**Kick-off: collaborative palletizing station**

Small food plants and contract packers still stack cartons by hand at the end of the line, and the top layers hurt people's backs. They have no room for a fenced robot cell. We will build them a six-axis collaborative palletizing arm on a cabinet with a 600 mm lift, 200 stations a year.

What buyers need:
- **Cartons:** up to 40 kg, from 300 × 250 × 100 mm upwards. They stand side by side, so they must be taken from above. The arm must hold this load at full reach, and keep holding it if the power fails.
- **Pallets:** up to 1,200 × 1,200 mm and 140 mm high, on the floor along either long side. Stacks go up to 2,200 mm, pallet included.
- **Pace:** six cartons a minute, two shifts a day.
- **Footprint and mass:** base within 1,900 × 1,700 mm, station under 450 kg so that a pallet truck can move it. The floor may be drilled.
- **Supplies:** single-phase 220 V, 4 kW, and shop air at 0.5 to 0.7 MPa.
- **Surroundings:** indoors, with cardboard dust; the arm to IP54. People walk past, so contact must stay within ISO/TS 15066, and the emergency stop is category 1 to IEC 60204-1.
- **Other tools:** customers will fit their own, so the tool face is ISO 9409-1-63-4-M6.
- **Cost:** works cost under 25,000 dollars.

We are an ordinary robot builder, with assembly, welding, sheet-metal and machining shops. Outside suppliers offer mouldings, forgings, castings of every kind, extrusions, electronics, springs, rubber parts and coatings.

Please come back with a layout, the joint sizes and a list of what you doubt.

**Design reasoning**

## What the pallet's far corner asks

A pallet beside the 600 mm wide deck starts about 320 mm from the column's axis. Its far corner is 1,520 mm out and 600 mm along, or 1,634 mm away. The tool runs 221 mm to one side of that axis, which leaves 1,619 mm from the shoulder. The wrist supplies the last 164 mm, and the suction pad hangs 435 mm below it.

- First layer, pad at 240 mm, lift down: the two links must span √(1,455² + 745²) = 1,635 mm.
- Top layer, pad at 2,200 mm, lift up: 1,580 mm. With the lift down it would be 1,896 mm.

I take links of 900 and 830 mm, together 1,730 mm. Shoulder to tool axis is then 1,894 mm at full stretch.

## Choices weighed

| Question | Chosen | Alternative, and why it loses |
|---|---|---|
| Carrying the arm's weight | Geared joints alone | A counterweight at 0.5 m would need 1,570 / (9.81 × 0.5) = 320 kg, which breaks the 450 kg limit |
| Shoulder gear | 160:1 | 100:1 gives 12.4 × 100 × 0.8 = 992 N·m, too little |
| Lift drive | 32 × 10 ball screw | A rack with a 60 mm pinion needs 65 N·m and so a gearbox; the screw needs 3.5 N·m |
| Gripping | Vacuum pad | Side clamps need gaps between cartons |
| Joint housings | Sand castings | The elbow's billet would weigh 23 kg, most of it chips; die-casting tools cost too much for 200 to 600 a year |

## Holding 40 kg at 1.9 m

The carton alone puts 40 × 9.81 × 1.894 = 743 N·m on the shoulder. The arm's own weight roughly doubles that. Two shifts a day mean that gravity must be held on rated torque, not peak. Gearing is taken at 80%.

| Joint | Needed at full stretch, pad down (estimate) | Rated | Brake at the output |
|---|---|---|---|
| Shoulder | just under 1,570 N·m | 1,570 | 15 × 160 = 2,400 |
| Elbow | 710 | 8 × 120 × 0.8 = 768 | 9 × 120 = 1,080 |
| First wrist | about 100 | 1.9 × 100 × 0.8 = 152 | 3 × 100 = 300 |

The base joint carries no gravity torque. It uses the shoulder's motor at 100:1, for 990 N·m and 180°/s. The shoulder pays for its finer gear with 112°/s.

The base's crossed roller bearing sees 2 × 1,570 / 0.158 = 20 kN from the tilting moment, against a rating of 69 kN. The 130 × 5 upper tube is bored to a 4.2 mm wall at its ends. With the four screw holes taken off, 1,570 N·m on about 46 cm³ gives a nominal 34 MPa there; fatigue at the holes' edges, at about three times that, is still to be worked out.

## One joint plan, three sizes

All six joints share one plan: frameless motor, strain wave gear, crossed roller bearing, spring-applied brake, two encoders and a drive board. Two large, one medium and three small joints keep patterns and spares few, which serves the cost aim. The encoders on rotor and output also show the gear's wind-up, from which the controller senses a collision.

The gear and motor stack on the link at the gear's output, and the housing slides over them last. Every output screw is reached from inside. A ledge in the housing takes the screws, so its two ends can stay open for one core.

## A lift that holds when its belt breaks

The moving mass with a carton is about 222 kg, or 2,180 N. Through a 10 mm lead that is 2,180 × 0.010 / 2π = 3.5 N·m, against a 4.77 N·m servo. At 2,000 rpm the lift runs at 330 mm/s. The servo sits beside the screw and drives it by a toothed belt. A belt can break, so a second brake of 8 N·m acts on the screw itself.

The rails ride on the column and the four blocks stay on a welded mast. At 600 mm up, the rails end 15 mm below the lowest block, which is just the overtravel. That puts the blocks' centres 144 mm apart, and full stretch loads each with 1,570 / (2 × 0.144) = 5.5 kN. The base joint's peak torque gives 1,490 / (2 × 0.09) = 8.3 kN.

Trays close most of the shaft, 106 mm under the lift plate at the bottom of its stroke; the comb round the rails lies only 37 mm under it. Safety edges hang 20 mm below the moving rims and stop the lift. Under the plate's edge only 86 mm is left, and 17 mm over the comb, so hands there rely on it. That the lift stops within the edge's give must be proven before release.

## Lifting a carton by its lid

A 300 × 250 carton covers 48 of the pad's 96 holes. At 0.75 bar, 48 × 254.5 mm² × 0.075 MPa = 916 N, against a weight of 392 N. Each hole has a valve that shuts when it is uncovered, so small cartons do not lose the vacuum. Centred on one, though, the 432 × 326 mm pad also grips its neighbours. It must be set off to a free side; pick pattern and added torque are yet to be worked out.

## Materials and processes

| Pieces | Material | Process, and what it asks |
|---|---|---|
| Housings, covers, base foot, elbow fitting | A356 | Sand-cast; even walls, machining stock on seats |
| Motor casings, collars, flange, post | 6061-T6 | Turned; pilots on each joint |
| Link tubes | 6061-T6 | Extruded, sawn, ends bored true |
| Gripper body and floor | 6061-T6 | Milled from plate |
| Rotor shafts | 42CrMo4 | Turned; keyways milled |
| End plates, clamp rings, centre tubes | C45 | Turned |
| Column, base beams | S235 | Sawn tube; column's rail seats milled |
| Mast, deck, foot lugs | S235 | Mostly laser-cut, then welded; block seats milled after welding |
| Cabinet and guards | DC01, mostly 1.5 mm | Laser-cut, bent, powder-coated |
| Drive boards; gaskets; pad | FR4; NBR; foam | Etched; cut from sheet |

Motors, gears, bearings, brakes, rails, ball screw, ejector and switchgear are bought.

## Wires inside, air outside

Power and bus wires run through the centre tubes of the first five joints, with bores of 26, 21 and 13 mm; the last joint's wires end at its board. The small bores have no room for air tubes, so these go along the arm in a 25 mm conduit. An energy chain brings both up from the cabinet.

## Building and opening it

Weld and coat frame, mast and cabinet. Build the column with its drive aside and slide it into the mast. Fit the panels, then base and shoulder. Build elbow and wrist aside and join them by the tubes, threading the harness as you go. Gripper and conduit come last. For service, a joint comes apart from under its four-screw cover.

## Check against the brief

| Target | Verdict |
|---|---|
| 40 kg at full reach | To be tested: the shoulder uses all of its rated torque, the elbow 92%. The parts must be weighed first; above 1,570 N·m the shoulder needs a larger gear and motor |
| Load held without power | Met for joints and lift on estimated loads: brakes hold 1.5 times or more. Missed for the carton, which stays on the pad only while the shop air lasts. Before release it needs an air reserve behind a non-return valve, enough to hold it until it is set down or propped. The ejector draws on that reserve all the while, so the tank's size and a place for it are still to be worked out |
| 1,200 mm pallet, 2,200 mm stack | Reach met: 1,635 mm needed, 1,730 available. A full-size pallet must stand 20 mm forward of centre to clear the outriggers' anchor tabs, which adds 7 mm. Clearance close to the cabinet to be tested |
| Smallest carton, 40 kg | To be tested: 916 N on a sealed lid at 6 bar; less at 5 bar |
| 600 mm lift | Met: 630 mm between the stops, less 15 mm of overtravel at each end |
| Six a minute, two shifts | To be tested, after sums of the 10 s cycle at a speed safe for contact and of the gears' life; the lift creeps over its lowest 100 mm |
| Base 1,900 × 1,700 mm | Met at 1,716 × 1,505. Each outrigger has two holes, which take both screws only when it is pushed in; a row of holes for pulling it out would make the base 1,705 wide at the first step and 2,105 at the last. The floor anchors are still missing: before release the pull on them has to be worked out with the outriggers in |
| Under 450 kg | Not shown: 360 kg specified; my sum by links is nearer 409, without the air reserve. The station must be weighed. Only a pallet truck less than 474 mm wide fits between the pallet sensors, from the front |
| 220 V, 4 kW | To be tested: arm and lift supplies together can ask for more, so the controller must cap them |
| IP54, ISO/TS 15066 | IP54 missed: a 12 mm hole in the lift plate opens the base foot to the column and needs a plug; then to be tested. Contact: the speed allowed with 40 kg has to be calculated, then tested |
| Category 1 stop | Provided: ramp down, brakes, then torque off; timing to be tested |
| Tool face | Met: four M6 on 63 mm, 40 mm recess, 6 mm pin; four extra M6 threads serve our post |
| 25,000 dollars | Not costed, so suppliers must quote before release; sand castings, shared joints and plain sheet serve it |

The model doesn't have the air reserve, its non-return valve, the safety scanner or the floor anchors yet.

Weak spots that stay open:
- The shoulder has no continuous reserve at full stretch.
- With the pad turned sideways, 40 kg puts at least 40 × 9.81 × 0.435 = 171 N·m on the first wrist joint, above its rating. Cartons must hang.
- The joints have no hard stops. The controller must stop the elbow at 168° from straight.
- The castings' screw bosses are thicker than the walls that feed them, so the foundry must chill them.
- The feet must be anchored against a hard stop at full stretch; ballast would use up the mass limit.

design.py (build123d, millimetres) builds the pieces and their assembly, and ends with product, the parts list, where each made piece names the folder of its shop programs. Its other words: bodies: what moves as one, the first standing still; joins: how the copies of a body hold; joints: a tree, each at 0 in the pose drawn; stops: copies that meet at the end of a range; couples: gears, screws, belts and cables; cables: drawn only; order: each copy with the way it comes from, and how far; show: about six seconds of the product at work; stands: false if it is held, hung or bolted down; mounted: what a wall, door or bench holds; yearly: how many are made in a year; spec: the ratings, loads, sizes and flows of such a product; drives: what moves each axis; tools: tool points with their payload. Part 1 of 5:

FILE: design.py
"""Six-axis collaborative palletizer, 40 kg, on a cabinet with a 600 mm lift."""

import math
from collections import defaultdict
from functools import cache
from types import SimpleNamespace

from build123d import *


# ---------------------------------------------------------------- standard sizes
PITCH = {3: 0.5, 4: 0.7, 5: 0.8, 6: 1, 8: 1.25, 10: 1.5, 12: 1.75, 16: 2}
TAP_DRILL = {3: 2.5, 4: 3.3, 5: 4.2, 6: 5, 8: 6.8, 10: 8.5, 12: 10.2, 16: 14}
CLEAR = {3: 3.4, 4: 4.5, 5: 5.5, 6: 6.6, 8: 9, 10: 11, 12: 13.5}
CAP_HEAD = {3: 5.5, 4: 7, 5: 8.5, 6: 10, 8: 13, 10: 16, 12: 18}
SPOT_FACE = {3: 6.5, 4: 8, 5: 10, 6: 11, 8: 15, 10: 18, 12: 20}
DRILL_POINT = 140  # degrees
LEAD_IN = 0.5  # chamfer on pilots, seats and bores
PILOT_PLAY = 0.04  # off the diameter of each spigot
GEAR_PLAY = 0.01  # off the diameter of each spigot that centres a gear or a rotor
PRESS_FIT = 0.03  # off the bore of each bought hub that is pressed on
SLIDE_PLAY = 0.1  # off the radius of each long seat that is slid home
BOND_PLAY = 0.1  # off the diameter of each bonded seat
REAM_STOCK = 0.2
DOWEL_FIT = 0.02  # off the reamer of each pressed dowel, and on that of a loose one
BEARING_FIT = 0.01  # on each journal, k5
FLOAT_PLAY = 0.02  # on the bore of the bearing that the wave washer pushes
KEY_FIT = 0.02  # off the width of each keyway in a shaft, P9

# ---------------------------------------------------------------- joints
# A joint's z runs from its output face to its cover, its x towards the branch; the oval bulges to -x.
SEAM_GAP = 1  # between a housing and the link that it drives
SEAM_SLANT = 10  # of the cover's seam, degrees
GASKET_T, GASKET_GAP = 1, 0.8
DRAFT = 1
CAST_STOCK = 2
CORE_R = 2.5  # where the ledge meets the wall
BOLTS = 8  # round the circular spline
BOLT_START = 180 / BOLTS
OUT_BOLTS = (10, 18)  # on each output: count, first angle
LINER_T = 0.5  # keeps the twisting harness off the steel edges in each joint's bore
STEADY_W = 4  # thin ball bearing between rotor shaft and centre tube
STACK_SCREWS = (2, 90)  # hold gear and motor together while the housing is off: count, first angle
STACK_DOWEL = 180  # where the dowel lines up bearing, spline, casing and housing
NOSE_RECESS = 3.5  # in the wave generator's hub, for the circlip that takes the gear's thrust
WASHER_T = 1  # the wave washer as fitted
DISC_T, DISC_PLAY = 3, 0.2  # the brake disc, and its play on each side when released
PILOT_H = 5
SPIGOT_H = 3
PILOT_OVER = 3  # each pilot bore runs this far past its pad
MOUTH_H = 7  # seat of the lip ring
RECESS_DEPTH = 1.5
BOSS_H = 24  # cover screw bosses in the housing
STANDOFF_H = 18
NEST_WALL = 5  # round the front bearing, where the stator's end turns lie beside it in a ring pocket
LEAD_NOTCH = (16, 12)  # motor leads leave the casing here: width, depth
TICK = SimpleNamespace(w=1.5, length=8, depth=0.4)  # zero marks, each side of a wrist joint's seam
READER_ANGLE = 14  # its two screws, each side of -x


def joint_size(**given):
    """One size of joint, with the heights that follow from its stack."""
    j = SimpleNamespace(**given)
    j.room_r = j.radius - j.wall
    j.mouth_d = 2 * j.room_r + 3
    j.z_boss = j.ring_h + j.boss_t  # floor of the flexspline
    j.z_clamp = j.z_boss + j.clamp_t
    j.z_ledge = j.z_spline + j.flange_t
    j.z_heads = j.z_ledge + j.ledge_t
    j.z_web = j.z_spline - SPIGOT_H
    j.z_wave = j.z_web - 1.5  # back of the wave generator
    j.z_nose = j.z_wave - j.wave_h
    j.z_front = j.z_web + j.seal_w + 1  # front bearing, which floats against the wave washer
    j.z_lip = j.z_front + j.bearing_w + WASHER_T
    j.z_floor = j.z_lip + 2
    j.z_stack = j.z_floor + 2 + j.turns_h - j.nest_h
    j.z_case = j.z_stack + j.stack_h + j.turns_h + 5
    j.z_rear = j.z_case - SPIGOT_H  # rear bearing, which holds the shaft both ways
    j.z_neck = j.z_rear + j.bearing_w
    j.z_plate = j.z_neck + 4
    j.z_disc = j.z_plate + DISC_PLAY
    j.z_brake = j.z_plate + j.brake_h
    j.z_hub = j.z_brake - 4  # back of the brake's hub
    j.z_tail = j.z_brake + 6
    j.z_steady = j.z_tail - STEADY_W
    j.z_tube = j.z_tail + 7
    j.z_board = j.z_brake + STANDOFF_H
    j.z_parts = j.z_board + j.board.t
    j.nose_d, j.seat_d, j.collar_d = j.shaft_d - 2, j.shaft_d + 4, j.shaft_d + 7
    j.tail_d, j.hex = j.nose_d - 2, j.shaft_d + 2 * j.key - 2
    j.tube_bore, j.tube_end = j.tube_d - 4, j.tube_d - 1
    j.case_pcd = (j.case_d + j.stator_d) / 2
    j.screw_r = j.radius - j.screw_in
    j.keys = [(j.z_nose + NOSE_RECESS + j.z_wave) / 2, j.z_plate + 1 + j.key_l / 2]  # middles of the two keys
    return j


# Drive boards: oval like the housing and cut off on the branch side
# The 48 V wires that come and go share two screw terminals at stud_x. link_y: of the plus wire, the minus wire and the bus;
# bus_x: of the two bus sockets; ties: x and half span of each cable tie; lead_y: of the brake's and the encoder's sockets
POWER_BOARD = SimpleNamespace(name="Large", radius=68, bulge=30, edge_x=60, bore=30, pcd=104, t=2, stud_x=38, stud_h=7, lug=19, link_y=(-14, 0, 17),
                              bus_x=(31, 44), ties=((20, 19), (55, 24)), lead_y=44, lead_d=4, phase_x=-81.5, phase_pitch=24)
WRIST_BOARD = SimpleNamespace(name="Wrist", radius=45, bulge=18, edge_x=37, bore=18, pcd=68, t=1.6, stud_x=25, stud_h=5, lug=11, link_y=(-13, -2, 13),
                              bus_x=(18.5, 27), ties=((11.5, 13), (33.5, 19)), lead_y=27, lead_d=2.2, phase_x=-52, phase_pitch=12.6)
FUSED_STUD, TIE_HOLE = (38, -30), 2.5  # the wrist's feed leaves the elbow's board here, behind a fuse
SIGNAL_D, ARM_WIRE, WRIST_WIRE = 2, 5.5, 3.5
# A boss under the ribbed cover takes the large board's heat from its transistors through a gap pad; two posts back the board there
HEAT_BOSS = SimpleNamespace(x=-47, size=(32, 68), corner=4, gap=2.1, pad_t=1.5, posts=[(-49, -27), (-49, 27)])

# Retaining rings, with the grooves of DIN 472 (bore_ring) and DIN 471 (shaft_ring): thickness, diameter and width of the groove
LARGE = joint_size(
    name="Large", radius=102, branch_r=100, bulge=38, axis_z=120, branch_x=122, top=255, seam=204, step=41, edge=14, blend=6,
    grooves=8, groove_w=6, groove_pitch=11, groove_x=52, groove_depth=5, recess_r=81,
    screw_in=11, screw_angles=(44, 60), cover_m=4, head_depth=12,
    wall=6.5, pad=22, roof=10, boss_r=7, board=POWER_BOARD,
    gear=58, ratio=100, gear_d=188, gear_pcd=172, gear_m=10, gear_screw=60, cup_d=147, boss_t=8, z_spline=84, spline_h=24, wave_h=19,
    ring_d=158, ring_h=28, ring_kn=69, pilot_d=50, out_pcd=84, out_m=12, out_screw=65, collar_screw=35, out_thread=26, out_drill=29, dowel_d=8, dowel_depth=10,
    clamp_d=106, clamp_t=8, tube_d=30, tube_stock=32, flange_t=10, ledge_t=12, stack_m=6, stack_screw=45, stack_pin=50,
    case_d=152, spigot_d=156, case_m=4, case_screw=45,
    stator_d=136, gap_d=98, stack_h=53, turns_h=9, nest_h=9, shaft_d=50, shaft_bore=35, key=5, key_l=14, key_depth=3,
    bearing="6910", bearing_d=72, bearing_w=12, bore_ring=(2.5, 75, 2.65), shaft_ring=(1.75, 45.5, 1.85), seal_d=75, seal_w=8, brake_h=20, track_d=(84, 62),
    steady="6706", steady_d=37, tube_seal_w=4, motor_nm=12.4, kt=0.17, brake_nm=15, rated=990, peak=1490)
MEDIUM = joint_size(
    name="Elbow", radius=89, branch_r=87, bulge=41, axis_z=95, branch_x=98, top=242, seam=192, step=22, edge=12, blend=6,
    grooves=6, groove_w=6, groove_pitch=13, groove_x=43, groove_depth=5, recess_r=72,
    screw_in=10, screw_angles=(43, 36), cover_m=4, head_depth=11,
    wall=6, pad=18, roof=10, boss_r=7, board=POWER_BOARD,
    gear=45, ratio=120, gear_d=160, gear_pcd=144, gear_m=8, gear_screw=50, cup_d=114, boss_t=7, z_spline=70, spline_h=20, wave_h=16,
    ring_d=123, ring_h=24, ring_kn=41, pilot_d=42, out_pcd=68, out_m=10, out_screw=55, collar_screw=30, out_thread=21, out_drill=23.5, dowel_d=6, dowel_depth=8,
    clamp_d=88, clamp_t=6, tube_d=25, tube_stock=28, flange_t=8, ledge_t=10, stack_m=5, stack_screw=35, stack_pin=40,
    case_d=128, spigot_d=124, case_m=4, case_screw=40,
    stator_d=112, gap_d=76, stack_h=46, turns_h=8, nest_h=0, shaft_d=40, shaft_bore=30, key=4, key_l=12, key_depth=2.5,
    bearing="6908", bearing_d=62, bearing_w=12, bore_ring=(2, 65, 2.15), shaft_ring=(1.75, 36, 1.85), seal_d=65, seal_w=7, brake_h=18, track_d=(76, 54),
    steady="6705", steady_d=32, tube_seal_w=4, motor_nm=8, kt=0.17, brake_nm=9, rated=768, peak=1070)
SMALL = joint_size(
    name="Wrist", radius=61, branch_r=59.5, bulge=20, axis_z=94, branch_x=70, top=198, seam=168, step=22, edge=8, blend=4,
    grooves=5, groove_w=5, groove_pitch=9, groove_x=32, groove_depth=4, recess_r=49,
    screw_in=9, screw_angles=(38, 48), cover_m=3, head_depth=8,
    wall=4.5, pad=14, roof=8, boss_r=5, board=WRIST_BOARD,
    gear=32, ratio=100, gear_d=110, gear_pcd=100, gear_m=5, gear_screw=35, cup_d=81, boss_t=5, z_spline=52, spline_h=14, wave_h=12,
    ring_d=84, ring_h=16, ring_kn=15, pilot_d=26, out_pcd=42, out_m=6, out_screw=35, collar_screw=25, out_thread=13, out_drill=16, dowel_d=4, dowel_depth=6,
    clamp_d=55, clamp_t=4, tube_d=17, tube_stock=18, flange_t=6, ledge_t=8, stack_m=4, stack_screw=25, stack_pin=32,
    case_d=88, spigot_d=90, case_m=3, case_screw=30,
    stator_d=76, gap_d=50, stack_h=28, turns_h=6, nest_h=0, shaft_d=30, shaft_bore=22, key=3, key_l=8, key_depth=1.8,
    bearing="6806", bearing_d=42, bearing_w=7, bore_ring=(1.75, 44.5, 1.85), shaft_ring=(1.5, 26.6, 1.6), seal_d=45, seal_w=5, brake_h=16, track_d=(52, 38),
    steady="6703", steady_d=23, tube_seal_w=3, motor_nm=1.9, kt=0.145, brake_nm=3, rated=152, peak=400)
SIZES = (LARGE, MEDIUM, SMALL)
# Rated and peak torque: the motor's times the ratio at 80%, or the gear's own limit where that is less.
SHOULDER_GEAR = SimpleNamespace(name="Shoulder", ratio=160, rated=1570, peak=2390)  # the large gear set with finer teeth

# ---------------------------------------------------------------- links
UPPER_ARM, FOREARM = 900, 830
UPPER_D, FORE_D, TUBE_WALL = 130, 114.3, 5
FITTING = SimpleNamespace(radius=88.5, axis_z=90, branch_x=92, length=203, blend=3, cap_h=14, cap_edge=9, cap_pcd=156, cap_bore=140,
                          cap_seat=18, cap_thread=10, cap_t=3.5, head_depth=6)
QUARTERS = (4, 45)  # four screws, on the diagonals
SPIGOT_WALL, COLLAR_FLOOR, TUBE_PLAY = 6, 14, 0.2
END_WALL = TUBE_WALL - 0.8  # each tube's ends are bored true for their spigots
TUBE_SCREWS = 4  # M5 at each end, under the band clamp


def collar_size(j, tube_d, rim_r, rim_h, cone, height, clamp):
    """cone: the radii at its foot and its top; clamp: from the branch's face to the middle of the band clamp."""
    return SimpleNamespace(j=j, tube_d=tube_d, rim_r=rim_r, rim_h=rim_h, cone=cone, height=height, clamp=clamp, end=clamp + 14)


SHOULDER_COLLAR = collar_size(LARGE, UPPER_D, 101, 7, (95, 79), 18, 75)
ELBOW_COLLAR = collar_size(MEDIUM, UPPER_D, 87.5, 8, (82, 69), 30, 92)
FOREARM_COLLAR = collar_size(MEDIUM, FORE_D, 87.5, 7, (80, 60), 32, 107)
WRIST_PLUG = collar_size(SMALL, FORE_D, FORE_D / 2, 3, None, 3, 51)
UPPER_TUBE = UPPER_ARM - LARGE.branch_x - MEDIUM.branch_x - SHOULDER_COLLAR.height - ELBOW_COLLAR.height
FORE_TUBE = FOREARM - FITTING.branch_x - SMALL.branch_x - FOREARM_COLLAR.height - WRIST_PLUG.height
BAND_W, BAND_T, TRUNNION_D, HOSE_D = 27, 0.8, 14, 25

FOOT = SimpleNamespace(side=212, plinth=37, height=122, radius=100, room_r=90, corner=5, bolts=164, dowel=(88, 55),
                       boss_w=104, boss_h=63, window=(64, 30), plate=(100, 54, 2), plate_z=34, plate_screws=(86, 40),
                       socket_z=38, socket_d=36, socket_screws=38, seat=(26, 1.5),
                       window_r=7, window_depth=26, socket_depth=22, plate_thread=8, socket_thread=10, dowel_d=8, dowel_depth=12, dowel_slot=10)

# ---------------------------------------------------------------- tool
PLATE_D, PLATE_H = 116, 14
# The tool face is that of ISO 9409-1-63-4-M6; with four more M6 it also takes the post's six screws.
FLANGE = SimpleNamespace(rim_d=100, rim_h=16, d=80, h=34, rim_pcd=90, rim_screws=12, spigot_d=70, pcd=63, screws=6, first=45, recess_d=40, dowel_d=6,
                         dowel_depth=8, thread=12, rim_seat=(7.5, 4))
POST = SimpleNamespace(d=44, length=213, flange_t=11,
                       pcd=28, bore=14, thread=18, seat=(14, 12), hollow=(32, 135), dowel_d=4, dowel_depth=6, dowel_r=13)
GRIP = SimpleNamespace(length=440, width=334, body_h=37, floor_h=17, corner=2, foam_t=25, foam_in=4,
                       pitch=32, holes=(6, 4), first=(30, 30), foam_hole=18,
                       rim=10, rib=8, screw_m=4, head_depth=5, thread=11, skin=5, floor_t=3.5, pocket_r=28, valve=(6, 8, 2), pass_w=16, pass_depth=8,
                       ejector=(-140, -88), ejector_size=(92, 60, 39), port_d=20, ejector_screws=76, fitting=(26, 12, 18))
GRIP_SCREWS = [(x * (GRIP.length - GRIP.rim) / 2, y * (GRIP.width - GRIP.rim) / 2)
               for x in (-1, -0.5, 0, 0.5, 1) for y in (-1, 0, 1) if abs(x) == 1 or y]
GRIP_HOLES = [(sx * (GRIP.first[0] + i * GRIP.pitch), sy * (GRIP.first[1] + k * GRIP.pitch))
              for sx in (1, -1) for sy in (1, -1) for i in range(GRIP.holes[0]) for k in range(GRIP.holes[1])]
CHAMBER = ((GRIP.length - GRIP.rib) / 2 - GRIP.rim, (GRIP.width - GRIP.rib) / 2 - GRIP.rim)
CHAMBERS = [(sx * (GRIP.rib + CHAMBER[0]) / 2, sy * (GRIP.rib + CHAMBER[1]) / 2) for sx in (1, -1) for sy in (1, -1)]

# ---------------------------------------------------------------- cabinet
CABINET_TOP, DECK_Z = 1167, 150
SHEET, BEND_R = 1.5, 2
HALF_W = 205
REAR_X, CORNER_CUT, SEAM_X, PANEL_GAP, SLOPE_X, FRONT_X = -349, 26, 127, 1.5, 612, 860
SKIRT_Z = DECK_Z + 1
SLOPE_Z = CABINET_TOP - (FRONT_X - SLOPE_X)  # the end slopes at 45 degrees
OPENING_X, OPENING_Y = -283, 137  # in the top, for the lift and its cable box
RETURN_H = 15
TOP_SCREW_Y = 165
TOP_SCREWS = {"rear": [-216], "middle": [-111, 111], "control": [219]}
SKIRT_SCREWS = {"rear": [-300, -155], "middle": [-90, 90], "control": [160, 490, 820]}
SKIRT_SCREW_Z = DECK_Z + 16
LAMP_SCREWS = [(556, 0), (528, -126), (550, -118)]  # blanking screws in the top
DOOR = SimpleNamespace(x0=246, x1=815, z0=215, z1=1130, clip_x=591, gap=3, hinges=(930, 415), lock=(770, 650))
HINGE = SimpleNamespace(w=57, h=54, t=2, knuckle=8, screws=(32, 33))
HINGE_AXIS = (DOOR.x0 + DOOR.gap / 2, -HALF_W - HINGE.knuckle / 2 - 0.2)
STOP_Z, STOP_LIP = (230, 880), 14  # the door closes on this strip
BUTTON_HOLE = 22.5
# On the slope, measured down from its top edge
SCREEN = SimpleNamespace(at=135, size=(272, 204), cut=(240, 172), screws=(256, 188))
BUTTON_ROW, BUTTONS, STOP_BUTTON_Y = 292, (-120, -60, 0), 110
MAIN_SWITCH, RELEASE_BUTTON, FAN_Z, FAN_SCREWS, INLET = (0, 820), (-110, 820), 420, 105, (-90, 240)
CELL_SOCKETS = ((50, 240), (100, 240))  # for the safety scanner, and for the conveyor with its carton sensor
VENT_SLOTS, VENT_SLOT, VENT_PITCH, OUTLET = 9, (90, 6), 11, (520, 1020)
BACK = SimpleNamespace(x0=230, x1=800, z0=205, z1=870, t=2, depth=22, flange=22)  # mounting plate
BACK_Y = HALF_W - SHEET - BACK.depth
# Units on the mounting plate: x, z, width, height, depth
UNITS = {"Drive supply": (415, 345, 278, 178, 64), "Lift drive": (630, 345, 70, 170, 160), "Brake chopper": (740, 345, 60, 170, 50),
         "Controller": (400, 610, 220, 150, 70)}
# The air units are on the rear shell, away from the mains: the filter outside, where it is drained and set, the valve inside. y, z, width, height, depth
AIR_UNITS = {"Filter regulator": (-100, 440, 60, 150, 65), "Air valve": (30, 440, 70, 110, 40)}
AIR_INLET, AIR_SOCKET = (-60, 260), (-130, 260)  # through the rear shell, for the air and the pressure switch
UNIT_LUG = 24
RAIL_X, RAIL_Z, RAIL_L = 520, 800, 480  # top-hat rail 35 x 7.5, EN 60715
EARTH_STUD, DOOR_STUD, STUD_Z, STUD_Y = (265, 730), (290, 480), 300, 110

STROKE, OVERTRAVEL, SWITCH_OVER = 600, 15, 5  # the pads lie beyond the stroke at each end, and the limit switches between
PLATE_T = 12
LIFT_PLATE = (236, 266)
FOOT_Z = CABINET_TOP + 11
COLUMN, COLUMN_WALL, COLUMN_R = 150, 8, 16
RAIL_SEAT, BLOCK_SEAT, SEAT_PLAY = 1.5, 2, 0.1  # rails and blocks sit this deep, so that shoulders take the side load
COLUMN_Z = (280, FOOT_Z - PLATE_T)
GUIDE = SimpleNamespace(y=45, w=23, h=22, length=880, pitch=60, holes=15, height=40, block=(48, 84), screws=35, z=(940, 1084))
GUIDE_X = COLUMN / 2 - RAIL_SEAT
GUIDE_Z = sum(COLUMN_Z) / 2
GUIDE_HOLES = [GUIDE_Z + (k - (GUIDE.holes - 1) / 2) * GUIDE.pitch for k in range(GUIDE.holes)]
MAST_X = GUIDE_X + GUIDE.height - BLOCK_SEAT
MAST = SimpleNamespace(half_w=140, web_t=6, web_x=-130, top=1127, foot_x=(-140, 195), foot_y=160, bolts_x=(-100, 175), bolts_y=(-115, -66, 66, 115),
                       window=(130, 150, 40), windows_z=(330, 560, 790), toe=(185, 10, 150), head_x=240, head_t=5, rib=(40, 12))
MAST_Z = DECK_Z + PLATE_T
HEAD_Z = CABINET_TOP - SHEET - MAST.head_t
TONGUE_X, TONGUE_W, TONGUE_H = 108, 40, 20
NUT = SimpleNamespace(d=50, length=80, flange_d=80, flange_t=12, pcd=65, screws=6, z=COLUMN_Z[0] + 92, seat_d=84)
SEAT_CUT = 1  # the seats of the ball nut and of the spacers are milled this deep after welding, square to the guides
SCREW_D, SCREW_LEAD, SCREW_TOP = 32, 10, 1065
SPACER_D, SPACER_H, SPACERS = 25, 88, [(x, y) for x in (-45, 45) for y in (-100, 100)]
DRIVE_Z = MAST_Z - SEAT_CUT + SPACER_H
DRIVE_PLATE = (-228, 62, 116)  # from x, to x, half width
SUPPORT = SimpleNamespace(d=63, side=92, flange_d=122, flange_t=27, body_h=30, pcd=100, journal=25, nut_h=20, seat_h=17)  # FK25
SERVO = SimpleNamespace(x=-150, side=130, length=205, pilot_d=110, pcd=145, shaft_d=19, shaft_l=57)
BELT_SLACKEN, BELT_TIGHTEN = 6, 2  # the servo slides so far in its slots
PULLEY = SimpleNamespace(d=49.8, flange_d=56, w=16)  # HTD 5M, 32 teeth
LIFT_KEY = SimpleNamespace(key=6, key_l=14, key_depth=3.5)  # ISO 773, in both pulleys and the brake
SCREW_BRAKE = SimpleNamespace(d=102, h=36, pcd=90, screws=3, drop=50, nm=8)  # on the ball screw itself, so that no load hangs on the belt at rest
HUB_RING = (1.2, 18, 1.3)  # carries that brake's hub: thickness, diameter and width of the groove, DIN 471
STOP_BLOCK, PAD_T, STOP_SCREWS, STOP_THREAD = (25, 36, 70), 6, 18, 15
STOPS_Z = (COLUMN_Z[0] - OVERTRAVEL - PAD_T - STOP_BLOCK[2] / 2, COLUMN_Z[0] + TONGUE_H + STROKE + OVERTRAVEL + PAD_T + STOP_BLOCK[2] / 2)
SWITCHES_Z = (COLUMN_Z[0] - SWITCH_OVER, COLUMN_Z[0] + TONGUE_H + STROKE + SWITCH_OVER)
BOX = SimpleNamespace(x0=-272, x1=-110, half_w=110, z0=FOOT_Z + 8, z1=FOOT_Z + 70, tray_t=5, tray_z=FOOT_Z + 4, ears_y=88, screw_z=FOOT_Z + 40)
# The energy chain hangs in a loop from an arm in the mast to the tray under the black box.
CHAIN = SimpleNamespace(t=20, w=60, r=63, fixed_x=-104, fixed_z=940, play=3, bracket=(28, 68, 30), screws=84, arm=(44, 5, 36), arm_screws=24)
CHAIN_X = CHAIN.fixed_x - 2 * CHAIN.r
# Two black trays and a comb close the lift's shaft. The trays lie a hand's breadth under the lift plate (ISO 13854).
GUARD = SimpleNamespace(x0=OPENING_X - 9, z=1060, top=HEAD_Z - 2, gap=4, screws_x=(-110, 55), screw_z=HEAD_Z - 22, comb_t=2)
SAFETY_EDGE = (15, 20)  # under the rims of lift plate and tray, where they pass the cabinet's top

# ---------------------------------------------------------------- base frame
FLOOR_AREA = (1716, 1505)
DECK_T, DECK_HALF_W = 2, 300
BEAM = (50, 100, 3)
CROSS, OUTRIGGER, TIE = (100, 100, 3), (90, 90, 3), (40, 40, 2)
BEAM_Z = DECK_Z - DECK_T - BEAM[1] / 2
LUG = SimpleNamespace(length=110, w=70, hole=30)
LUG_OUT = 60
BASE_FRONT = 890
CROSS_X = BASE_FRONT + LUG_OUT - FLOOR_AREA[0] + LUG_OUT + CROSS[0] / 2
BEAM_L = BASE_FRONT - DECK_T - (CROSS_X + CROSS[0] / 2)
TIE_L = 2 * (DECK_HALF_W - BEAM[0])
TIES_X = (-490, -360, BASE_FRONT - 60)
BED_BAR, BED_THREAD = (30, 50), 24
CROSS_L, OUTRIGGER_L = 1260, 560
NUT_BAR = (470, 25, 10)
OUTRIGGER_END = FLOOR_AREA[1] / 2 - LUG_OUT - DECK_T
OUTRIGGER_BOLTS = (480, 580)
PALLET_SENSOR = SimpleNamespace(x=400, hole=18.5, out=12)  # looks out through each long beam
DECK_HOLE = (400, 60, 14)  # for their leads: x, y, diameter
PLINTH = SimpleNamespace(x0=-320, x1=845, t=6, h=30)

# ---------------------------------------------------------------- where the axes lie
J1_Z = FOOT_Z + FOOT.height
J2_Z = J1_Z + LARGE.axis_z
J3_Z = J2_Z + UPPER_ARM
UPPER_Y = -LARGE.branch_x - LARGE.axis_z
FORE_Y = UPPER_Y + MEDIUM.axis_z + FITTING.axis_z
WRIST_Y = FORE_Y - SMALL.axis_z - SMALL.branch_x
J6_X = -FOREARM - SMALL.axis_z - SMALL.branch_x
TOOL_Z = J3_Z - SMALL.axis_z - PLATE_H - FLANGE.h
GRIP_Z = TOOL_Z - POST.length

UP, DOWN = (0, 0, 1), (0, 0, -1)
TURNED = Rot(180, 0, 0)
BASE = (Align.CENTER, Align.CENTER, Align.MIN)
HANGING = (Align.CENTER, Align.CENTER, Align.MAX)


# ================================================================ features
def polar(r, degrees):
    return r * math.cos(math.radians(degrees)), r * math.sin(math.radians(degrees))


def circle_of(pcd, count, start=0.0):
    return [polar(pcd / 2, start + 360 * k / count) for k in range(count)]


def corners(a, b):
    return [(sx * a / 2, sy * b / 2) for sx, sy in ((1, 1), (-1, 1), (-1, -1), (1, -1))]


def frame(origin, x_dir=(1, 0, 0), z_dir=(0, 0, 1)):
    return Plane(origin, x_dir=x_dir, z_dir=z_dir).location


def chamfered(points):
    """A closed half section of (r, z) points; a third number breaks that corner."""
    out = []
    for k, point in enumerate(points):
        here = Vector(point[:2])
        ends = [here + (Vector(points[n % len(points)][:2]) - here).normalized() * point[2] for n in (k - 1, k + 1)] if len(point) > 2 else [here]
        out += [(round(p.X, 3), round(p.Y, 3)) for p in ends]
    return out


def revolved(points):
    """The solid that a half section gives about z."""
    with BuildPart() as part:
        with BuildSketch(Plane.XZ):
            Polygon(*chamfered(points), align=None)
        revolve(axis=Axis.Z)
    return part.part


def ring_section(bore, outside, z0, z1, c=LEAD_IN):
    return [(bore / 2, z0, c), (outside / 2, z0, c), (outside / 2, z1, c), (bore / 2, z1, c)]


class SteppedHole(BasePartObject):
    """A hole down from z = 0 through (diameter, depth) steps; it may end in the drill's point."""

    def __init__(self, *steps, point=False, above=0.0, lead=0.0):
        r, z = steps[0][0] / 2, -lead
        half = [(0, above), (r + lead, above)] + ([(r + lead, 0)] if above and lead else []) + ([(r, z)] if lead else [])
        for k, (d, depth) in enumerate(steps):
            half += ([(d / 2, z)] if k else []) + [(d / 2, -depth)]
            r, z = d / 2, -depth
        half.append((0, z - point * r / math.tan(math.radians(DRILL_POINT / 2))))
        super().__init__(Solid.revolve(Face(Wire.make_polygon([(a, 0, b) for a, b in half])), 360, Axis.Z), mode=Mode.SUBTRACT)


def tapped_hole(m, depth, above=0.0):
    """A blind thread, drilled three pitches deeper."""
    SteppedHole((m, depth), (TAP_DRILL[m], depth + 3 * PITCH[m]), point=True, above=above)


def dowel_hole(d, depth, under=DOWEL_FIT):
    SteppedHole((d - under, depth + 0.5), point=True)


def output_face(j, face, bore_depth):
    """What a gear's output is screwed to: pilot bore, ten threads and a dowel."""
    with Locations(face):
        SteppedHole((j.pilot_d, bore_depth), lead=LEAD_IN)
        with Locations(*circle_of(j.out_pcd, *OUT_BOLTS)):
            SteppedHole((j.out_m, j.out_thread), (TAP_DRILL[j.out_m], j.out_drill), point=True)
        with Locations((j.out_pcd / 2, 0)):
            dowel_hole(j.dowel_d, j.dowel_depth)


def stack_screws(j):
    return circle_of(j.gear_pcd, *STACK_SCREWS)


def stack_dowel(j):
    return polar(j.gear_pcd / 2, STACK_DOWEL)


def stack_holes(j, d, z, depth):
    """Holes of diameter d at the two stack screws, and the dowel's."""
    with Locations(*[(x, y, z) for x, y in stack_screws(j)]):
        SteppedHole((d, depth))
    with Locations((*stack_dowel(j), z)):
        SteppedHole((j.stack_m + 0.1, depth))


def oval(radius, bulge):
    """The plan of a housing's back: round at the branch, drawn out to -x."""
    with BuildSketch() as plan:
        with Locations((-bulge / 2, 0)):
            SlotCenterToCenter(bulge, 2 * radius)
    return plan.sketch


def add_flange(a, b, up, height, t=SHEET, r=BEND_R):
    """Folds a flange of that outside height towards up, from the blank's edge a to b (on its outer face, the blank to the left)."""
    along = Vector(b) - Vector(a)
    with BuildSketch(Plane(a, x_dir=along.cross(Vector(up)), z_dir=-along)) as section:
        with Locations((0, t + r)):
            Circle(r + t)
            Circle(r, mode=Mode.SUBTRACT)
        Rectangle(r + t, r + t, align=Align.MIN, mode=Mode.INTERSECT)
        with Locations((r, t + r)):
            Rectangle(t, height - t - r, align=Align.MIN)
    extrude(section.sketch, amount=along.length, dir=along.normalized())


def bent_section(points, t=SHEET, r=BEND_R):
    """The section of a bent sheet that lies to the left of a line through points."""
    points = [Vector(p) for p in points]
    ways = [(b - a).normalized() for a, b in zip(points, points[1:])]
    lefts = [Vector(-w.Y, w.X) for w in ways]
    inner = [p + (m + n) * (t / (1 + m.dot(n))) for p, m, n in zip(points, lefts[:1] + lefts, lefts + lefts[-1:])]
    with BuildSketch() as section:
        Polygon(*points, *inner[::-1], align=None)
        for p, q, before, after in zip(points[1:], inner[1:], ways, ways[1:]):
            for corner, radius in zip((p, q), (r + t, r) if before.cross(after).Z > 0 else (r, r + t)):
                fillet(section.vertices().sort_by_distance(corner)[0], radius)
    return section.sketch


# ================================================================ joint housings and covers
def branch_face(j):
    """The end of a housing's branch, z pointing out of it."""
    return frame((j.branch_x, 0, j.axis_z), (0, 0, 1), (1, 0, 0))


def seam_plane(j, lift=0.0):
    return Plane((0, 0, j.seam), x_dir=(math.cos(math.radians(SEAM_SLANT)), 0, math.sin(math.radians(SEAM_SLANT))),
                 z_dir=(-math.sin(math.radians(SEAM_SLANT)), 0, math.cos(math.radians(SEAM_SLANT)))).offset(lift)


def seam_z(j, x):
    return j.seam + x * math.tan(math.radians(SEAM_SLANT))


def cover_screws(j):
    """Two on the branch side, then two on the bulge."""
    (x0, y0), (x1, y1) = (polar(j.screw_r, a) for a in j.screw_angles)
    return [(x0, y0), (x0, -y0), (-j.bulge - x1, y1), (-j.bulge - x1, -y1)]


def cover_screw_length(j, x):
    return 5 * math.ceil((j.top - j.head_depth - seam_z(j, x) + 1.5 * j.cover_m) / 5)


def cover_thread(j):
    return 1.5 * j.cover_m + 6


def branch_crease(skin):
    """Where a branch along +x meets its barrel."""
    return skin.edges().filter_by(GeomType.BSPLINE).filter_by(lambda e: e.center().X > 5)


def add_tick(radius, z):
    """A zero mark on the -y side of a barrel, half of which lies beyond its end face at z."""
    with BuildSketch(Plane.XZ.offset(radius - TICK.depth)) as mark:
        with Locations((0, z)):
            SlotOverall(2 * TICK.length, TICK.w, rotation=90)
    extrude(mark.sketch, amount=2 * TICK.depth, mode=Mode.SUBTRACT)


def slope_underside(part, j):
    """The oval's underside rises from the barrel to its rim."""
    under = part.faces().sort_by(Axis.Z)[0]
    chamfer(under.edges(), j.bulge + 2, j.bulge / 4, reference=under)


@cache
def housing_skin(name):
    """Barrel, oval back and branch, drawn on past their end faces."""
    j = next(s for s in SIZES if s.name == name)
    with BuildPart() as skin:
        extrude(Plane.XY.offset(j.step) * oval(j.radius, j.bulge), amount=j.top - j.step)
        slope_underside(skin, j)
        fillet(skin.edges().filter_by(lambda e: abs(e.center().Z - j.step - j.bulge / 4) < 0.01), j.edge / 2)
        with Locations((0, 0, -20)):
            Cylinder(j.radius, j.step + j.bulge + 20, align=BASE)
        with Locations(frame((0, 0, j.axis_z), (0, 0, 1), (1, 0, 0))):
            Cylinder(j.branch_r, j.branch_x + 20, align=BASE)
        fillet(branch_crease(skin), j.blend)
    return skin.part


@cache
def housing_room(name):
    """What the core leaves hollow: the gear's room, the ledge's opening, the motor's room and the branch."""
    j = next(s for s in SIZES if s.name == name)
    with BuildPart() as room:
        floor, under, over = j.step + j.wall, j.z_ledge - CAST_STOCK, j.z_heads + CAST_STOCK
        for start, length in ((floor, under - floor), (over + j.top, -j.top)):
            extrude(Plane.XY.offset(start) * oval(j.room_r, j.bulge), amount=length)
            fillet(room.edges().filter_by(lambda e: abs(e.center().Z - start - length) < 0.01), CORE_R)
        slope_underside(room, j)  # the floor follows the outside, so that the wall stays even
        with Locations((0, 0, -60)):
            Cylinder(j.room_r, floor + j.bulge / 4 + 60, align=BASE)
            Cylinder(j.case_d / 2 - CAST_STOCK, over + 60, align=BASE)
        with Locations(frame((0, 0, j.axis_z), (0, 1, 0), (1, 0, 0))):
            Cylinder(j.branch_r - j.wall - 0.5, j.branch_x - j.pad, align=BASE)
        with BuildSketch(Plane.XY.offset(under)):  # the ledge that the gear hangs on
            Circle(2 * j.radius)
            Circle(j.case_d / 2 - CAST_STOCK, mode=Mode.SUBTRACT)
        extrude(amount=over - under, mode=Mode.SUBTRACT)
        for x, y in cover_screws(j):
            with Locations((x, y, seam_z(j, x) - BOSS_H)):
                Cylinder(j.boss_r, j.top, align=BASE, mode=Mode.SUBTRACT)
    return room.part


def housing(j):
    with BuildPart() as part:
        add(housing_skin(j.name))
        add(housing_room(j.name), mode=Mode.SUBTRACT)
        split(bisect_by=Plane.XY.offset(SEAM_GAP), keep=Keep.TOP)
        split(bisect_by=Plane.YZ.offset(j.branch_x), keep=Keep.BOTTOM)
        split(bisect_by=seam_plane(j), keep=Keep.BOTTOM)
        with Locations(frame((0, 0, SEAM_GAP), z_dir=(0, 0, -1))):  # lip ring's seat, gear's seat and the casing's pilot
            SteppedHole((j.mouth_d, MOUTH_H), (j.gear_d + 2, j.z_ledge - SEAM_GAP), lead=LEAD_IN)
        with Locations(frame((0, 0, j.z_ledge), z_dir=(0, 0, -1))):
            SteppedHole((j.case_d, j.ledge_t + CAST_STOCK + 1), lead=LEAD_IN)
        with Locations(*[(x, y, j.z_heads) for x, y in circle_of(j.gear_pcd, BOLTS, BOLT_START)]):
            SteppedHole((SPOT_FACE[j.gear_m], 0), (CLEAR[j.gear_m], j.ledge_t + 1), above=CAST_STOCK + 1)
        stack_holes(j, SPOT_FACE[j.stack_m], j.z_heads + CAST_STOCK + 1, j.ledge_t + CAST_STOCK + 2)
        with Locations(*[(x, y, seam_z(j, x)) for x, y in cover_screws(j)]):
            tapped_hole(j.cover_m, cover_thread(j), above=1)
        output_face(j, branch_face(j), j.pad + PILOT_OVER)
        if j is SMALL:
            add_tick(j.radius, SEAM_GAP)
    return part.part


def cover_skin(j, top):
    """The cover's outside up to top, drawn on below its seam; it has the housing's plan at the seam's middle."""
    low = seam_z(j, -j.radius - j.bulge) - 10
    with BuildPart() as skin:
        extrude(Plane.XY.offset(low) * oval(j.radius + (j.seam - low) * math.tan(math.radians(DRAFT)), j.bulge), amount=top - low, taper=DRAFT)
        fillet(skin.faces().sort_by(Axis.Z)[-1].edges(), j.edge)
    return skin.part


def heat_boss_z(j):
    return j.z_parts + HEAT_BOSS.gap


def cover_room(j, stock=0.0):
    """Inside the cover, between its four screw columns; stock is left on the heat boss."""
    with BuildPart() as room:
        extrude(Plane.XY.offset(j.axis_z) * oval(j.room_r - 0.5, j.bulge), amount=j.top - j.roof - j.axis_z)
        fillet(room.faces().sort_by(Axis.Z)[-1].edges(), j.edge / 2)
        if j.board is POWER_BOARD:
            with BuildSketch(Plane.XY.offset(heat_boss_z(j) - stock)):
                with Locations((HEAT_BOSS.x, 0)):
                    RectangleRounded(*HEAT_BOSS.size, HEAT_BOSS.corner)
            extrude(amount=j.top - heat_boss_z(j), mode=Mode.SUBTRACT)
            fillet(room.faces().sort_by(Axis.Z)[-1].inner_wires()[0].edges(), CORE_R)
        with Locations(*cover_screws(j)):
            Cylinder(j.boss_r + 1, j.top, align=BASE, mode=Mode.SUBTRACT)
    return room.part


def groove_places(j):
    return [j.groove_x - k * j.groove_pitch for k in range(j.grooves)]


def recess_outline(j):
    """The shallow D beside the ribs."""
    with BuildSketch() as plan:
        add(oval(j.recess_r - j.edge, j.bulge))
        split(bisect_by=Plane.YZ.offset(groove_places(j)[-1] - j.groove_w - j.edge), keep=Keep.BOTTOM)
        offset(amount=j.edge)
    return plan.sketch


def cover(j):
    with BuildPart() as part:
        add(cover_skin(j, j.top))
        add(cover_room(j), mode=Mode.SUBTRACT)
        split(bisect_by=seam_plane(j, GASKET_GAP), keep=Keep.TOP)
        with Locations(*[(x, 0, j.top) for x in groove_places(j)]):  # cooling ribs
            Box(j.groove_w, 2 * j.radius + 2, j.groove_depth, align=HANGING, mode=Mode.SUBTRACT)
        extrude(Plane.XY.offset(j.top) * recess_outline(j), amount=-RECESS_DEPTH, mode=Mode.SUBTRACT)
        with Locations(*[(x, y, j.top) for x, y in cover_screws(j)]):
            SteppedHole((SPOT_FACE[j.cover_m], j.head_depth), (CLEAR[j.cover_m], j.top - j.axis_z))
    return part.part


def gasket(j):
    """Stuck on the slanted seam, so it is a little longer than the housing's plan."""
    stretch = 1 / math.cos(math.radians(SEAM_SLANT))
    extra = j.radius * (stretch - 1) / 2
    holes = [(x * stretch, y) for x, y in cover_screws(j)]
    with BuildPart() as part:
        with BuildSketch() as plan:
            with Locations((extra, 0)):
                add(oval(j.radius - 0.5, j.bulge * stretch + 2 * extra))
                add(oval(j.room_r, j.bulge * stretch + 2 * extra), mode=Mode.SUBTRACT)
            with Locations(*holes):
                Circle(j.boss_r)
            fillet([v for v in plan.vertices() if any(abs(math.dist(h, (v.X, v.Y)) - j.boss_r) < 0.01 and abs(h[1] - v.Y) > 0.01 for h in holes)], 3)
            with Locations(*holes):
                Circle(CLEAR[j.cover_m] / 2 + 0.5, mode=Mode.SUBTRACT)
        extrude(amount=GASKET_T)
    return part.part


# ================================================================ inside the joints
def casing_section(j):
    """The gear's spigot and the front bearing's seat open to the same end, and are cut in one chucking."""
    spigot, seat, lip = (j.spigot_d - GEAR_PLAY) / 2, (j.bearing_d + FLOAT_PLAY) / 2, j.bearing_d / 2 - 2
    return [(j.seal_d / 2, j.z_web, LEAD_IN), (spigot, j.z_web, LEAD_IN), (spigot, j.z_spline),
            (j.gear_d / 2, j.z_spline, LEAD_IN), (j.gear_d / 2, j.z_ledge, LEAD_IN), (j.case_d / 2 - SLIDE_PLAY, j.z_ledge),
            (j.case_d / 2 - SLIDE_PLAY, j.z_case, LEAD_IN), (j.stator_d / 2, j.z_case, LEAD_IN), (j.stator_d / 2, j.z_stack),
            (j.stator_d / 2 - 2, j.z_stack), (j.stator_d / 2 - 2, j.z_floor), (lip, j.z_floor), (lip, j.z_lip, 0.3), (seat, j.z_lip),
            (seat, j.z_web + j.seal_w, LEAD_IN), (j.seal_d / 2, j.z_web + j.seal_w)]


def case_thread(j):
    return j.case_screw - (j.z_brake - j.z_case) + 1.5


def nest_ring(j):
    """The pocket for the front end turns: its inner and outer diameter."""
    return j.bearing_d + 2 * NEST_WALL, j.stator_d - 4


def casing(j):
    """Holds the stator, the front bearing and the oil seal; its flange lies between the gear and the housing's ledge."""
    with BuildPart() as part:
        add(revolved(casing_section(j)))
        if j.nest_h:
            inner, outer = nest_ring(j)
            with BuildSketch(Plane.XY.offset(j.z_floor)):
                Circle(outer / 2)
                Circle(inner / 2, mode=Mode.SUBTRACT)
            extrude(amount=-j.nest_h, mode=Mode.SUBTRACT)
        with Locations(*circle_of(j.gear_pcd, BOLTS, BOLT_START)):
            Hole(CLEAR[j.gear_m] / 2)
        stack_holes(j, CLEAR[j.stack_m], j.z_ledge, j.flange_t)
        with Locations(*[(x, y, j.z_case) for x, y in circle_of(j.case_pcd, *QUARTERS)]):
            tapped_hole(j.case_m, case_thread(j))
        with Locations((-j.case_pcd / 2, 0, j.z_case)):
            Box(20, *LEAD_NOTCH, align=HANGING, mode=Mode.SUBTRACT)
    return part.part


def end_plate_section(j):
    spigot, bore, hub = (j.stator_d - PILOT_PLAY) / 2, j.bearing_d / 2, j.gap_d / 2 - 0.5
    front = j.z_rear - j.bore_ring[2] - 4
    return [(bore, front, LEAD_IN), (hub, front, LEAD_IN), (hub, j.z_rear), (spigot, j.z_rear, LEAD_IN), (spigot, j.z_case), (j.case_d / 2 - 0.5, j.z_case, LEAD_IN),
            (j.case_d / 2 - 0.5, j.z_plate, LEAD_IN), (bore - 3, j.z_plate, LEAD_IN), (bore - 3, j.z_neck), (bore, j.z_neck)]


def bore_groove(j):
    """Its diameter, and where it starts and ends."""
    return j.bore_ring[1], j.z_rear - j.bore_ring[2], j.z_rear


def shaft_grooves(j):
    """Behind the brake's hub, and before the wave generator's."""
    _, d, w = j.shaft_ring
    return [(d, z, z + w) for z in (j.z_hub, j.z_nose + NOSE_RECESS - w)]


def end_plate(j):
    """Holds the rear bearing between a shoulder and a retaining ring; its back is the brake's counter face."""
    d, z0, z1 = bore_groove(j)
    with BuildPart() as part:
        add(revolved(end_plate_section(j)))
        with Locations((0, 0, z0)):
            Cylinder(d / 2, z1 - z0, align=BASE, mode=Mode.SUBTRACT)
        with Locations(*circle_of(j.case_pcd, *QUARTERS)):
            Hole(CLEAR[j.case_m] / 2)
    return part.part


def shaft_section(j):
    nose, journal, seat = j.nose_d / 2, (j.shaft_d + BEARING_FIT) / 2, j.seat_d / 2 - BOND_PLAY / 2
    steady, collar, floor = (j.steady_d - BEARING_FIT) / 2, j.z_front + j.bearing_w, j.z_steady - j.tube_seal_w
    return [(j.shaft_bore / 2, j.z_nose, LEAD_IN), (nose, j.z_nose, LEAD_IN), (nose, j.z_wave), (journal, j.z_wave, 0.3), (journal, collar),
            (j.collar_d / 2, collar, LEAD_IN), (j.collar_d / 2, j.z_stack, LEAD_IN), (seat, j.z_stack), (seat, j.z_rear, LEAD_IN), (journal, j.z_rear),
            (journal, j.z_neck - 0.5, 0.3), (nose, j.z_neck - 0.5), (nose, j.z_brake + 1, 0.3), (j.tail_d / 2, j.z_brake + 1), (j.tail_d / 2, j.z_tail, LEAD_IN),
            (steady, j.z_tail, 0.3), (steady, floor), (j.shaft_bore / 2, floor)]


def key_seat(j, z):
    """The floor of a keyway, z pointing out of the shaft."""
    return frame((j.nose_d / 2 - j.key_depth, 0, z), (0, 0, 1), (1, 0, 0))


def rotor_shaft(j):
    with BuildPart() as part:
        add(revolved(shaft_section(j)))
        for d, z0, z1 in shaft_grooves(j):
            add(sleeve(d, j.shaft_d, z0, z1, 0), mode=Mode.SUBTRACT)
        with BuildSketch(*[Plane(key_seat(j, z)) for z in j.keys]):  # keyways, ISO 773
            SlotOverall(j.key_l, j.key - KEY_FIT)
        extrude(amount=j.key, mode=Mode.SUBTRACT)
    return part.part


def clamp_ring_section(j):
    hub, spigot = j.tube_d / 2 + 4, j.tube_d / 2 + 4 - PILOT_PLAY / 2
    top = j.z_clamp + j.out_m
    return [(j.tube_bore / 2, j.z_boss - 2, LEAD_IN), (spigot, j.z_boss - 2, LEAD_IN), (spigot, j.z_boss), (j.clamp_d / 2, j.z_boss, 1),
            (j.clamp_d / 2, j.z_clamp, LEAD_IN), (hub, j.z_clamp), (hub, top, LEAD_IN), (j.tube_d / 2 + BOND_PLAY / 2, top, LEAD_IN),
            (j.tube_d / 2 + BOND_PLAY / 2, j.z_boss), (j.tube_bore / 2, j.z_boss)]


def clamp_ring(j):
    """Spreads the output screws' load on the flexspline's floor, and carries the centre tube."""
    with BuildPart() as part:
        add(revolved(clamp_ring_section(j)))
        with Locations(*circle_of(j.out_pcd, *OUT_BOLTS)):
            Hole(CLEAR[j.out_m] / 2)
    return part.part


def tube_seats(j):
    """Lengths that are turned down: for the clamp ring, and for the seal, the thin bearing and the encoder's ring."""
    return j.clamp_t + j.out_m + 1, j.z_tube - j.z_steady + j.tube_seal_w + 1

def centre_tube_section(j):
    bore, seat, end, skin, (low, high) = j.tube_bore / 2, (j.tube_d - PILOT_PLAY) / 2, (j.tube_end - PILOT_PLAY) / 2, j.tube_stock / 2, tube_seats(j)
    return [(bore, j.z_boss, LEAD_IN), (seat, j.z_boss, LEAD_IN), (seat, j.z_boss + low), (skin, j.z_boss + low), (skin, j.z_tube - high), (seat, j.z_tube - high),
            (seat, j.z_tail + 1 - seat + end), (end, j.z_tail + 1), (end, j.z_tube, LEAD_IN), (bore, j.z_tube, LEAD_IN)]


def centre_tube(j):
    """Turns with the output: it keeps the harness off the rotor shaft, takes the inner grease seal and carries the output encoder's ring."""
    return revolved(centre_tube_section(j))


def drive_board(b, m3_studs):
    with BuildPart() as part:
        with BuildSketch():
            add(oval(b.radius, b.bulge))
            split(bisect_by=Plane.YZ.offset(b.edge_x), keep=Keep.BOTTOM)
            Circle(b.bore / 2, mode=Mode.SUBTRACT)
            with Locations(*board_holes(b), *m3_studs):
                Circle(1.6, mode=Mode.SUBTRACT)
            with Locations(*tie_holes(b)):
                Circle(TIE_HOLE / 2, mode=Mode.SUBTRACT)
        extrude(amount=b.t)
    return part.part


def tie_holes(b):
    return [(x, side * y) for x, y in b.ties for side in (-1, 1)]


def board_holes(b):
    return circle_of(b.pcd, 2, 60) + circle_of(b.pcd, 2, -60)


def make_large_housing():
    return housing(LARGE)


def make_large_cover():
    return cover(LARGE)


def make_large_gasket():
    return gasket(LARGE)


def make_large_motor_casing():
    return casing(LARGE)


def make_large_end_plate():
    return end_plate(LARGE)


def make_large_rotor_shaft():
    return rotor_shaft(LARGE)


def make_large_clamp_ring():
    return clamp_ring(LARGE)


def make_large_centre_tube():
    return centre_tube(LARGE)


def make_elbow_housing():
    return housing(MEDIUM)


def make_elbow_cover():
    return cover(MEDIUM)


def make_elbow_gasket():
    return gasket(MEDIUM)


def make_elbow_motor_casing():
    return casing(MEDIUM)


def make_elbow_end_plate():
    return end_plate(MEDIUM)


def make_elbow_rotor_shaft():
    return rotor_shaft(MEDIUM)


def make_elbow_clamp_ring():
    return clamp_ring(MEDIUM)


def make_elbow_centre_tube():
    return centre_tube(MEDIUM)


def make_wrist_housing():
    return housing(SMALL)


def make_wrist_cover():
    return cover(SMALL)


def make_wrist_gasket():
    return gasket(SMALL)


def make_wrist_motor_casing():
    return casing(SMALL)


def make_wrist_end_plate():
    return end_plate(SMALL)


def make_wrist_rotor_shaft():
    return rotor_shaft(SMALL)


def make_wrist_clamp_ring():
    return clamp_ring(SMALL)


def make_wrist_centre_tube():
    return centre_tube(SMALL)


def make_large_drive_board():
    return drive_board(POWER_BOARD, [FUSED_STUD])


def make_wrist_drive_board():
    b = WRIST_BOARD
    return drive_board(b, [(b.stud_x, y) for y in b.link_y[:2]] + [(b.phase_x, k * b.phase_pitch) for k in (-1, 0, 1)])


# ================================================================ foot and links
def foot_skin(stock=0.0):
    """The base casting's outside, with stock on its top and bottom."""
    f, slope = FOOT, math.tan(math.radians(DRAFT))
    with BuildPart() as skin:
        with BuildSketch(Plane.XY.offset(-stock)):
            RectangleRounded(f.side + 2 * stock * slope, f.side + 2 * stock * slope, f.corner + stock * slope)
        extrude(amount=f.plinth + stock, taper=DRAFT)
        fillet(skin.faces().sort_by(Axis.Z)[-1].edges(), 2)
        Cone(f.radius + f.height * slope, f.radius - stock * slope, f.height + stock, align=BASE)
        for turn in (0, -90):  # bosses for the service plate and the socket, faced off later
            with BuildSketch(Plane.XY.offset(-stock)):
                with Locations(Rot(0, 0, turn) * Pos(0, -f.side / 2 + 17)):
                    RectangleRounded(f.boss_w + 2 * stock * slope, 40 + 2 * stock * slope, 3 + stock * slope)
            extrude(amount=f.boss_h + stock, taper=DRAFT)
    return skin.part


def foot_room():
    """Open below."""
    with BuildPart() as room:
        with Locations((0, 0, -10)):
            Cone(FOOT.room_r + 2, FOOT.room_r - 2, FOOT.height - LARGE.pad + 10, align=BASE)
        fillet(room.faces().sort_by(Axis.Z)[-1].edges(), 8)
    return room.part


FOOT_FRONT = frame((0, -FOOT.side / 2, FOOT.plate_z), (1, 0, 0), (0, -1, 0))
FOOT_BACK = frame((-FOOT.side / 2, 0, FOOT.socket_z), (0, -1, 0), (-1, 0, 0))
FOOT_DOWELS = [FOOT.dowel, (-FOOT.dowel[0], -FOOT.dowel[1])]


def foot_slot():
    """The second dowel sits in a slot that points at the first"""
    with BuildSketch() as plan:
        with Locations(FOOT_DOWELS[1]):
            SlotOverall(FOOT.dowel_slot, FOOT.dowel_d + DOWEL_FIT, rotation=math.degrees(math.atan2(FOOT.dowel[1], FOOT.dowel[0])))
    return plan.sketch


def make_base_foot():
    f = FOOT
    with BuildPart() as part:
        add(foot_skin())
        add(foot_room(), mode=Mode.SUBTRACT)
        split(bisect_by=Plane(FOOT_FRONT), keep=Keep.BOTTOM)
        split(bisect_by=Plane(FOOT_BACK), keep=Keep.BOTTOM)
        output_face(LARGE, Pos(0, 0, f.height), LARGE.pad + 1)
        with Locations(*[(x, y, f.plinth) for x, y in corners(f.bolts, f.bolts)]):
            SteppedHole(f.seat, (CLEAR[12], f.plinth))
        with Locations(Pos(*FOOT_DOWELS[0]) * TURNED):
            dowel_hole(f.dowel_d, f.dowel_depth, -DOWEL_FIT)
        extrude(foot_slot(), amount=f.dowel_depth, mode=Mode.SUBTRACT)
        with BuildSketch(Plane(FOOT_FRONT)):
            RectangleRounded(*f.window, f.window_r)
        extrude(amount=-f.window_depth, mode=Mode.SUBTRACT)
        with Locations(FOOT_FRONT):
            with Locations(*corners(*f.plate_screws)):
                tapped_hole(3, f.plate_thread)
        with Locations(FOOT_BACK):
            SteppedHole((f.socket_d, f.socket_depth))
            with Locations(*corners(f.socket_screws, f.socket_screws)):
                tapped_hole(4, f.socket_thread)
    return part.part


def make_service_plate():
    with BuildPart() as part:
        with BuildSketch():
            RectangleRounded(*FOOT.plate[:2], 4)
            with Locations(*corners(*FOOT.plate_screws)):
                Circle(CLEAR[3] / 2, mode=Mode.SUBTRACT)
        extrude(amount=FOOT.plate[2])
    return part.part


def make_service_gasket():
    with BuildPart() as part:
        with BuildSketch():
            RectangleRounded(FOOT.plate[0] - 1, FOOT.plate[1] - 1, 4)
            RectangleRounded(*FOOT.window, FOOT.window_r, mode=Mode.SUBTRACT)
            with Locations(*corners(*FOOT.plate_screws)):
                Circle(2, mode=Mode.SUBTRACT)
        extrude(amount=GASKET_T)
    return part.part


FITTING_OUTPUT = frame((0, 0, 0), z_dir=(0, 0, -1))
FITTING_BRANCH = frame((FITTING.branch_x, 0, FITTING.axis_z), (0, 0, 1), (1, 0, 0))
CAP_SCREWS = circle_of(FITTING.cap_pcd, *QUARTERS)


def fitting_skin():
    """The tee between the elbow's output and the forearm, drawn on past its end faces."""
    with BuildPart() as skin:
        with Locations((0, 0, -20)):
            Cylinder(FITTING.radius, FITTING.length + 40, align=BASE)
        with Locations(frame((0, 0, FITTING.axis_z), (0, 1, 0), (1, 0, 0))):
            Cylinder(MEDIUM.branch_r, FITTING.branch_x + 20, align=BASE)
        fillet(branch_crease(skin), FITTING.blend)
    return skin.part


def fitting_room():
    """Flat behind both bolt circles, and narrowed to a rim for the cap."""
    f, inside = FITTING, FITTING.radius - MEDIUM.wall
    with BuildPart() as room:
        add(revolved([(0, MEDIUM.pad), (inside, MEDIUM.pad, 5), (inside, f.length - 26), (f.cap_bore / 2 - CAST_STOCK, f.length - 14),
                      (f.cap_bore / 2 - CAST_STOCK, f.length + 60), (0, f.length + 60)]))
        with Locations(frame((0, 0, f.axis_z), (0, 1, 0), (1, 0, 0))):
            Cylinder(f.axis_z - MEDIUM.pad - 8, f.branch_x, align=BASE)
        split(bisect_by=Plane.YZ.offset(f.branch_x - MEDIUM.pad), keep=Keep.BOTTOM)
    return room.part


def make_elbow_fitting():
    f = FITTING
    with BuildPart() as part:
        add(fitting_skin())
        add(fitting_room(), mode=Mode.SUBTRACT)
        for face in (FITTING_OUTPUT, FITTING_BRANCH, Pos(0, 0, f.length)):
            split(bisect_by=Plane(face), keep=Keep.BOTTOM)
        output_face(MEDIUM, FITTING_OUTPUT, MEDIUM.pad + 1)
        output_face(MEDIUM, FITTING_BRANCH, MEDIUM.pad + 1)
        with Locations((0, 0, f.length)):
            SteppedHole((f.cap_bore, f.cap_seat), lead=LEAD_IN)
            with Locations(*CAP_SCREWS):
                tapped_hole(4, f.cap_thread)
    return part.part


def cap_section():
    f = FITTING
    spigot = f.cap_bore / 2 - 0.1
    return [(0, f.cap_h), (0, f.cap_h - f.cap_t), (spigot - 4, f.cap_h - f.cap_t, 1), (spigot - 4, -SPIGOT_H, LEAD_IN), (spigot, -SPIGOT_H, LEAD_IN), (spigot, 0),
            (f.radius, 0, LEAD_IN), (f.radius, f.cap_h)]


def make_elbow_cap():
    f = FITTING
    with BuildPart() as part:
        add(revolved(cap_section()))
        fillet(part.faces().sort_by(Axis.Z)[-1].edges(), f.cap_edge)
        with Locations(*[(x, y, f.cap_h) for x, y in CAP_SCREWS]):
            SteppedHole((SPOT_FACE[4], f.head_depth), (CLEAR[4], f.cap_h + 1))
    return part.part


def make_cap_gasket():
    with BuildPart() as part:
        with BuildSketch():
            Circle(FITTING.radius - 1)
            Circle(FITTING.cap_bore / 2 + 1, mode=Mode.SUBTRACT)
            with Locations(*CAP_SCREWS):
                Circle(2.5, mode=Mode.SUBTRACT)
        extrude(amount=GASKET_T)
    return part.part


def collar_section(c):
    """A tube's end: screwed to the branch from inside, then bonded into the tube. Spigot and floor are."""
    j, spigot = c.j, (c.tube_d - TUBE_PLAY) / 2 - END_WALL
    pilot, bore = (j.pilot_d - PILOT_PLAY) / 2, c.tube_d / 2 - END_WALL - SPIGOT_WALL
    outside = [(c.rim_r, c.rim_h, LEAD_IN)] + ([(c.cone[0], c.rim_h), (c.cone[1], c.height)] if c.cone else [])
    return [(pilot - 3, -PILOT_H, LEAD_IN), (pilot, -PILOT_H, LEAD_IN), (pilot, 0), (c.rim_r, 0, LEAD_IN), *outside, (spigot, c.height),
            (spigot, c.end, 1), (bore, c.end, LEAD_IN), (bore, COLLAR_FLOOR), (pilot - 3, COLLAR_FLOOR, 1)]


def tube_screw_places(diameter, z):
    """Round a tube, z pointing out of it."""
    return [Rot(0, 0, 45 + 360 * k / TUBE_SCREWS) * frame((diameter / 2, 0, z), (0, 0, 1), (1, 0, 0)) for k in range(TUBE_SCREWS)]


def collar(c):
    j = c.j
    with BuildPart() as part:
        add(revolved(collar_section(c)))
        with Locations(*[(x, y, COLLAR_FLOOR) for x, y in circle_of(j.out_pcd, *OUT_BOLTS)]):
            SteppedHole((CLEAR[j.out_m], COLLAR_FLOOR))
        with Locations((j.out_pcd / 2, 0, COLLAR_FLOOR)):
            SteppedHole((j.dowel_d + 0.1, COLLAR_FLOOR))
        with Locations(*tube_screw_places(c.tube_d, c.clamp)):
            SteppedHole((5, END_WALL + SPIGOT_WALL + 1))
    return part.part


def make_shoulder_collar():
    return collar(SHOULDER_COLLAR)


def make_elbow_collar():
    return collar(ELBOW_COLLAR)


def make_forearm_collar():
    return collar(FOREARM_COLLAR)


def make_wrist_plug():
    return collar(WRIST_PLUG)


SINK_D, SINK = 12, 0.4  # countersink for ISO 10642 M5, which sits this far under the tube's skin


def tube_holes(first, last, length):
    return [place for z in (first.clamp - first.height, length - last.clamp + last.height) for place in tube_screw_places(first.tube_d, z)]


def bored_length(c):
    return c.end - c.height + 2


def link_tube(first, last, length):
    with BuildPart() as part:
        Cylinder(first.tube_d / 2, length, align=BASE)
        Hole(first.tube_d / 2 - TUBE_WALL)
        for end, c in ((Rot(180, 0, 0), first), (Pos(0, 0, length), last)):
            with Locations(end):
                SteppedHole((c.tube_d - 2 * END_WALL, bored_length(c)), lead=LEAD_IN)
        with Locations(*tube_holes(first, last, length)):
            SteppedHole((CLEAR[5], TUBE_WALL + 1), lead=(SINK_D - CLEAR[5]) / 2)
    return part.part
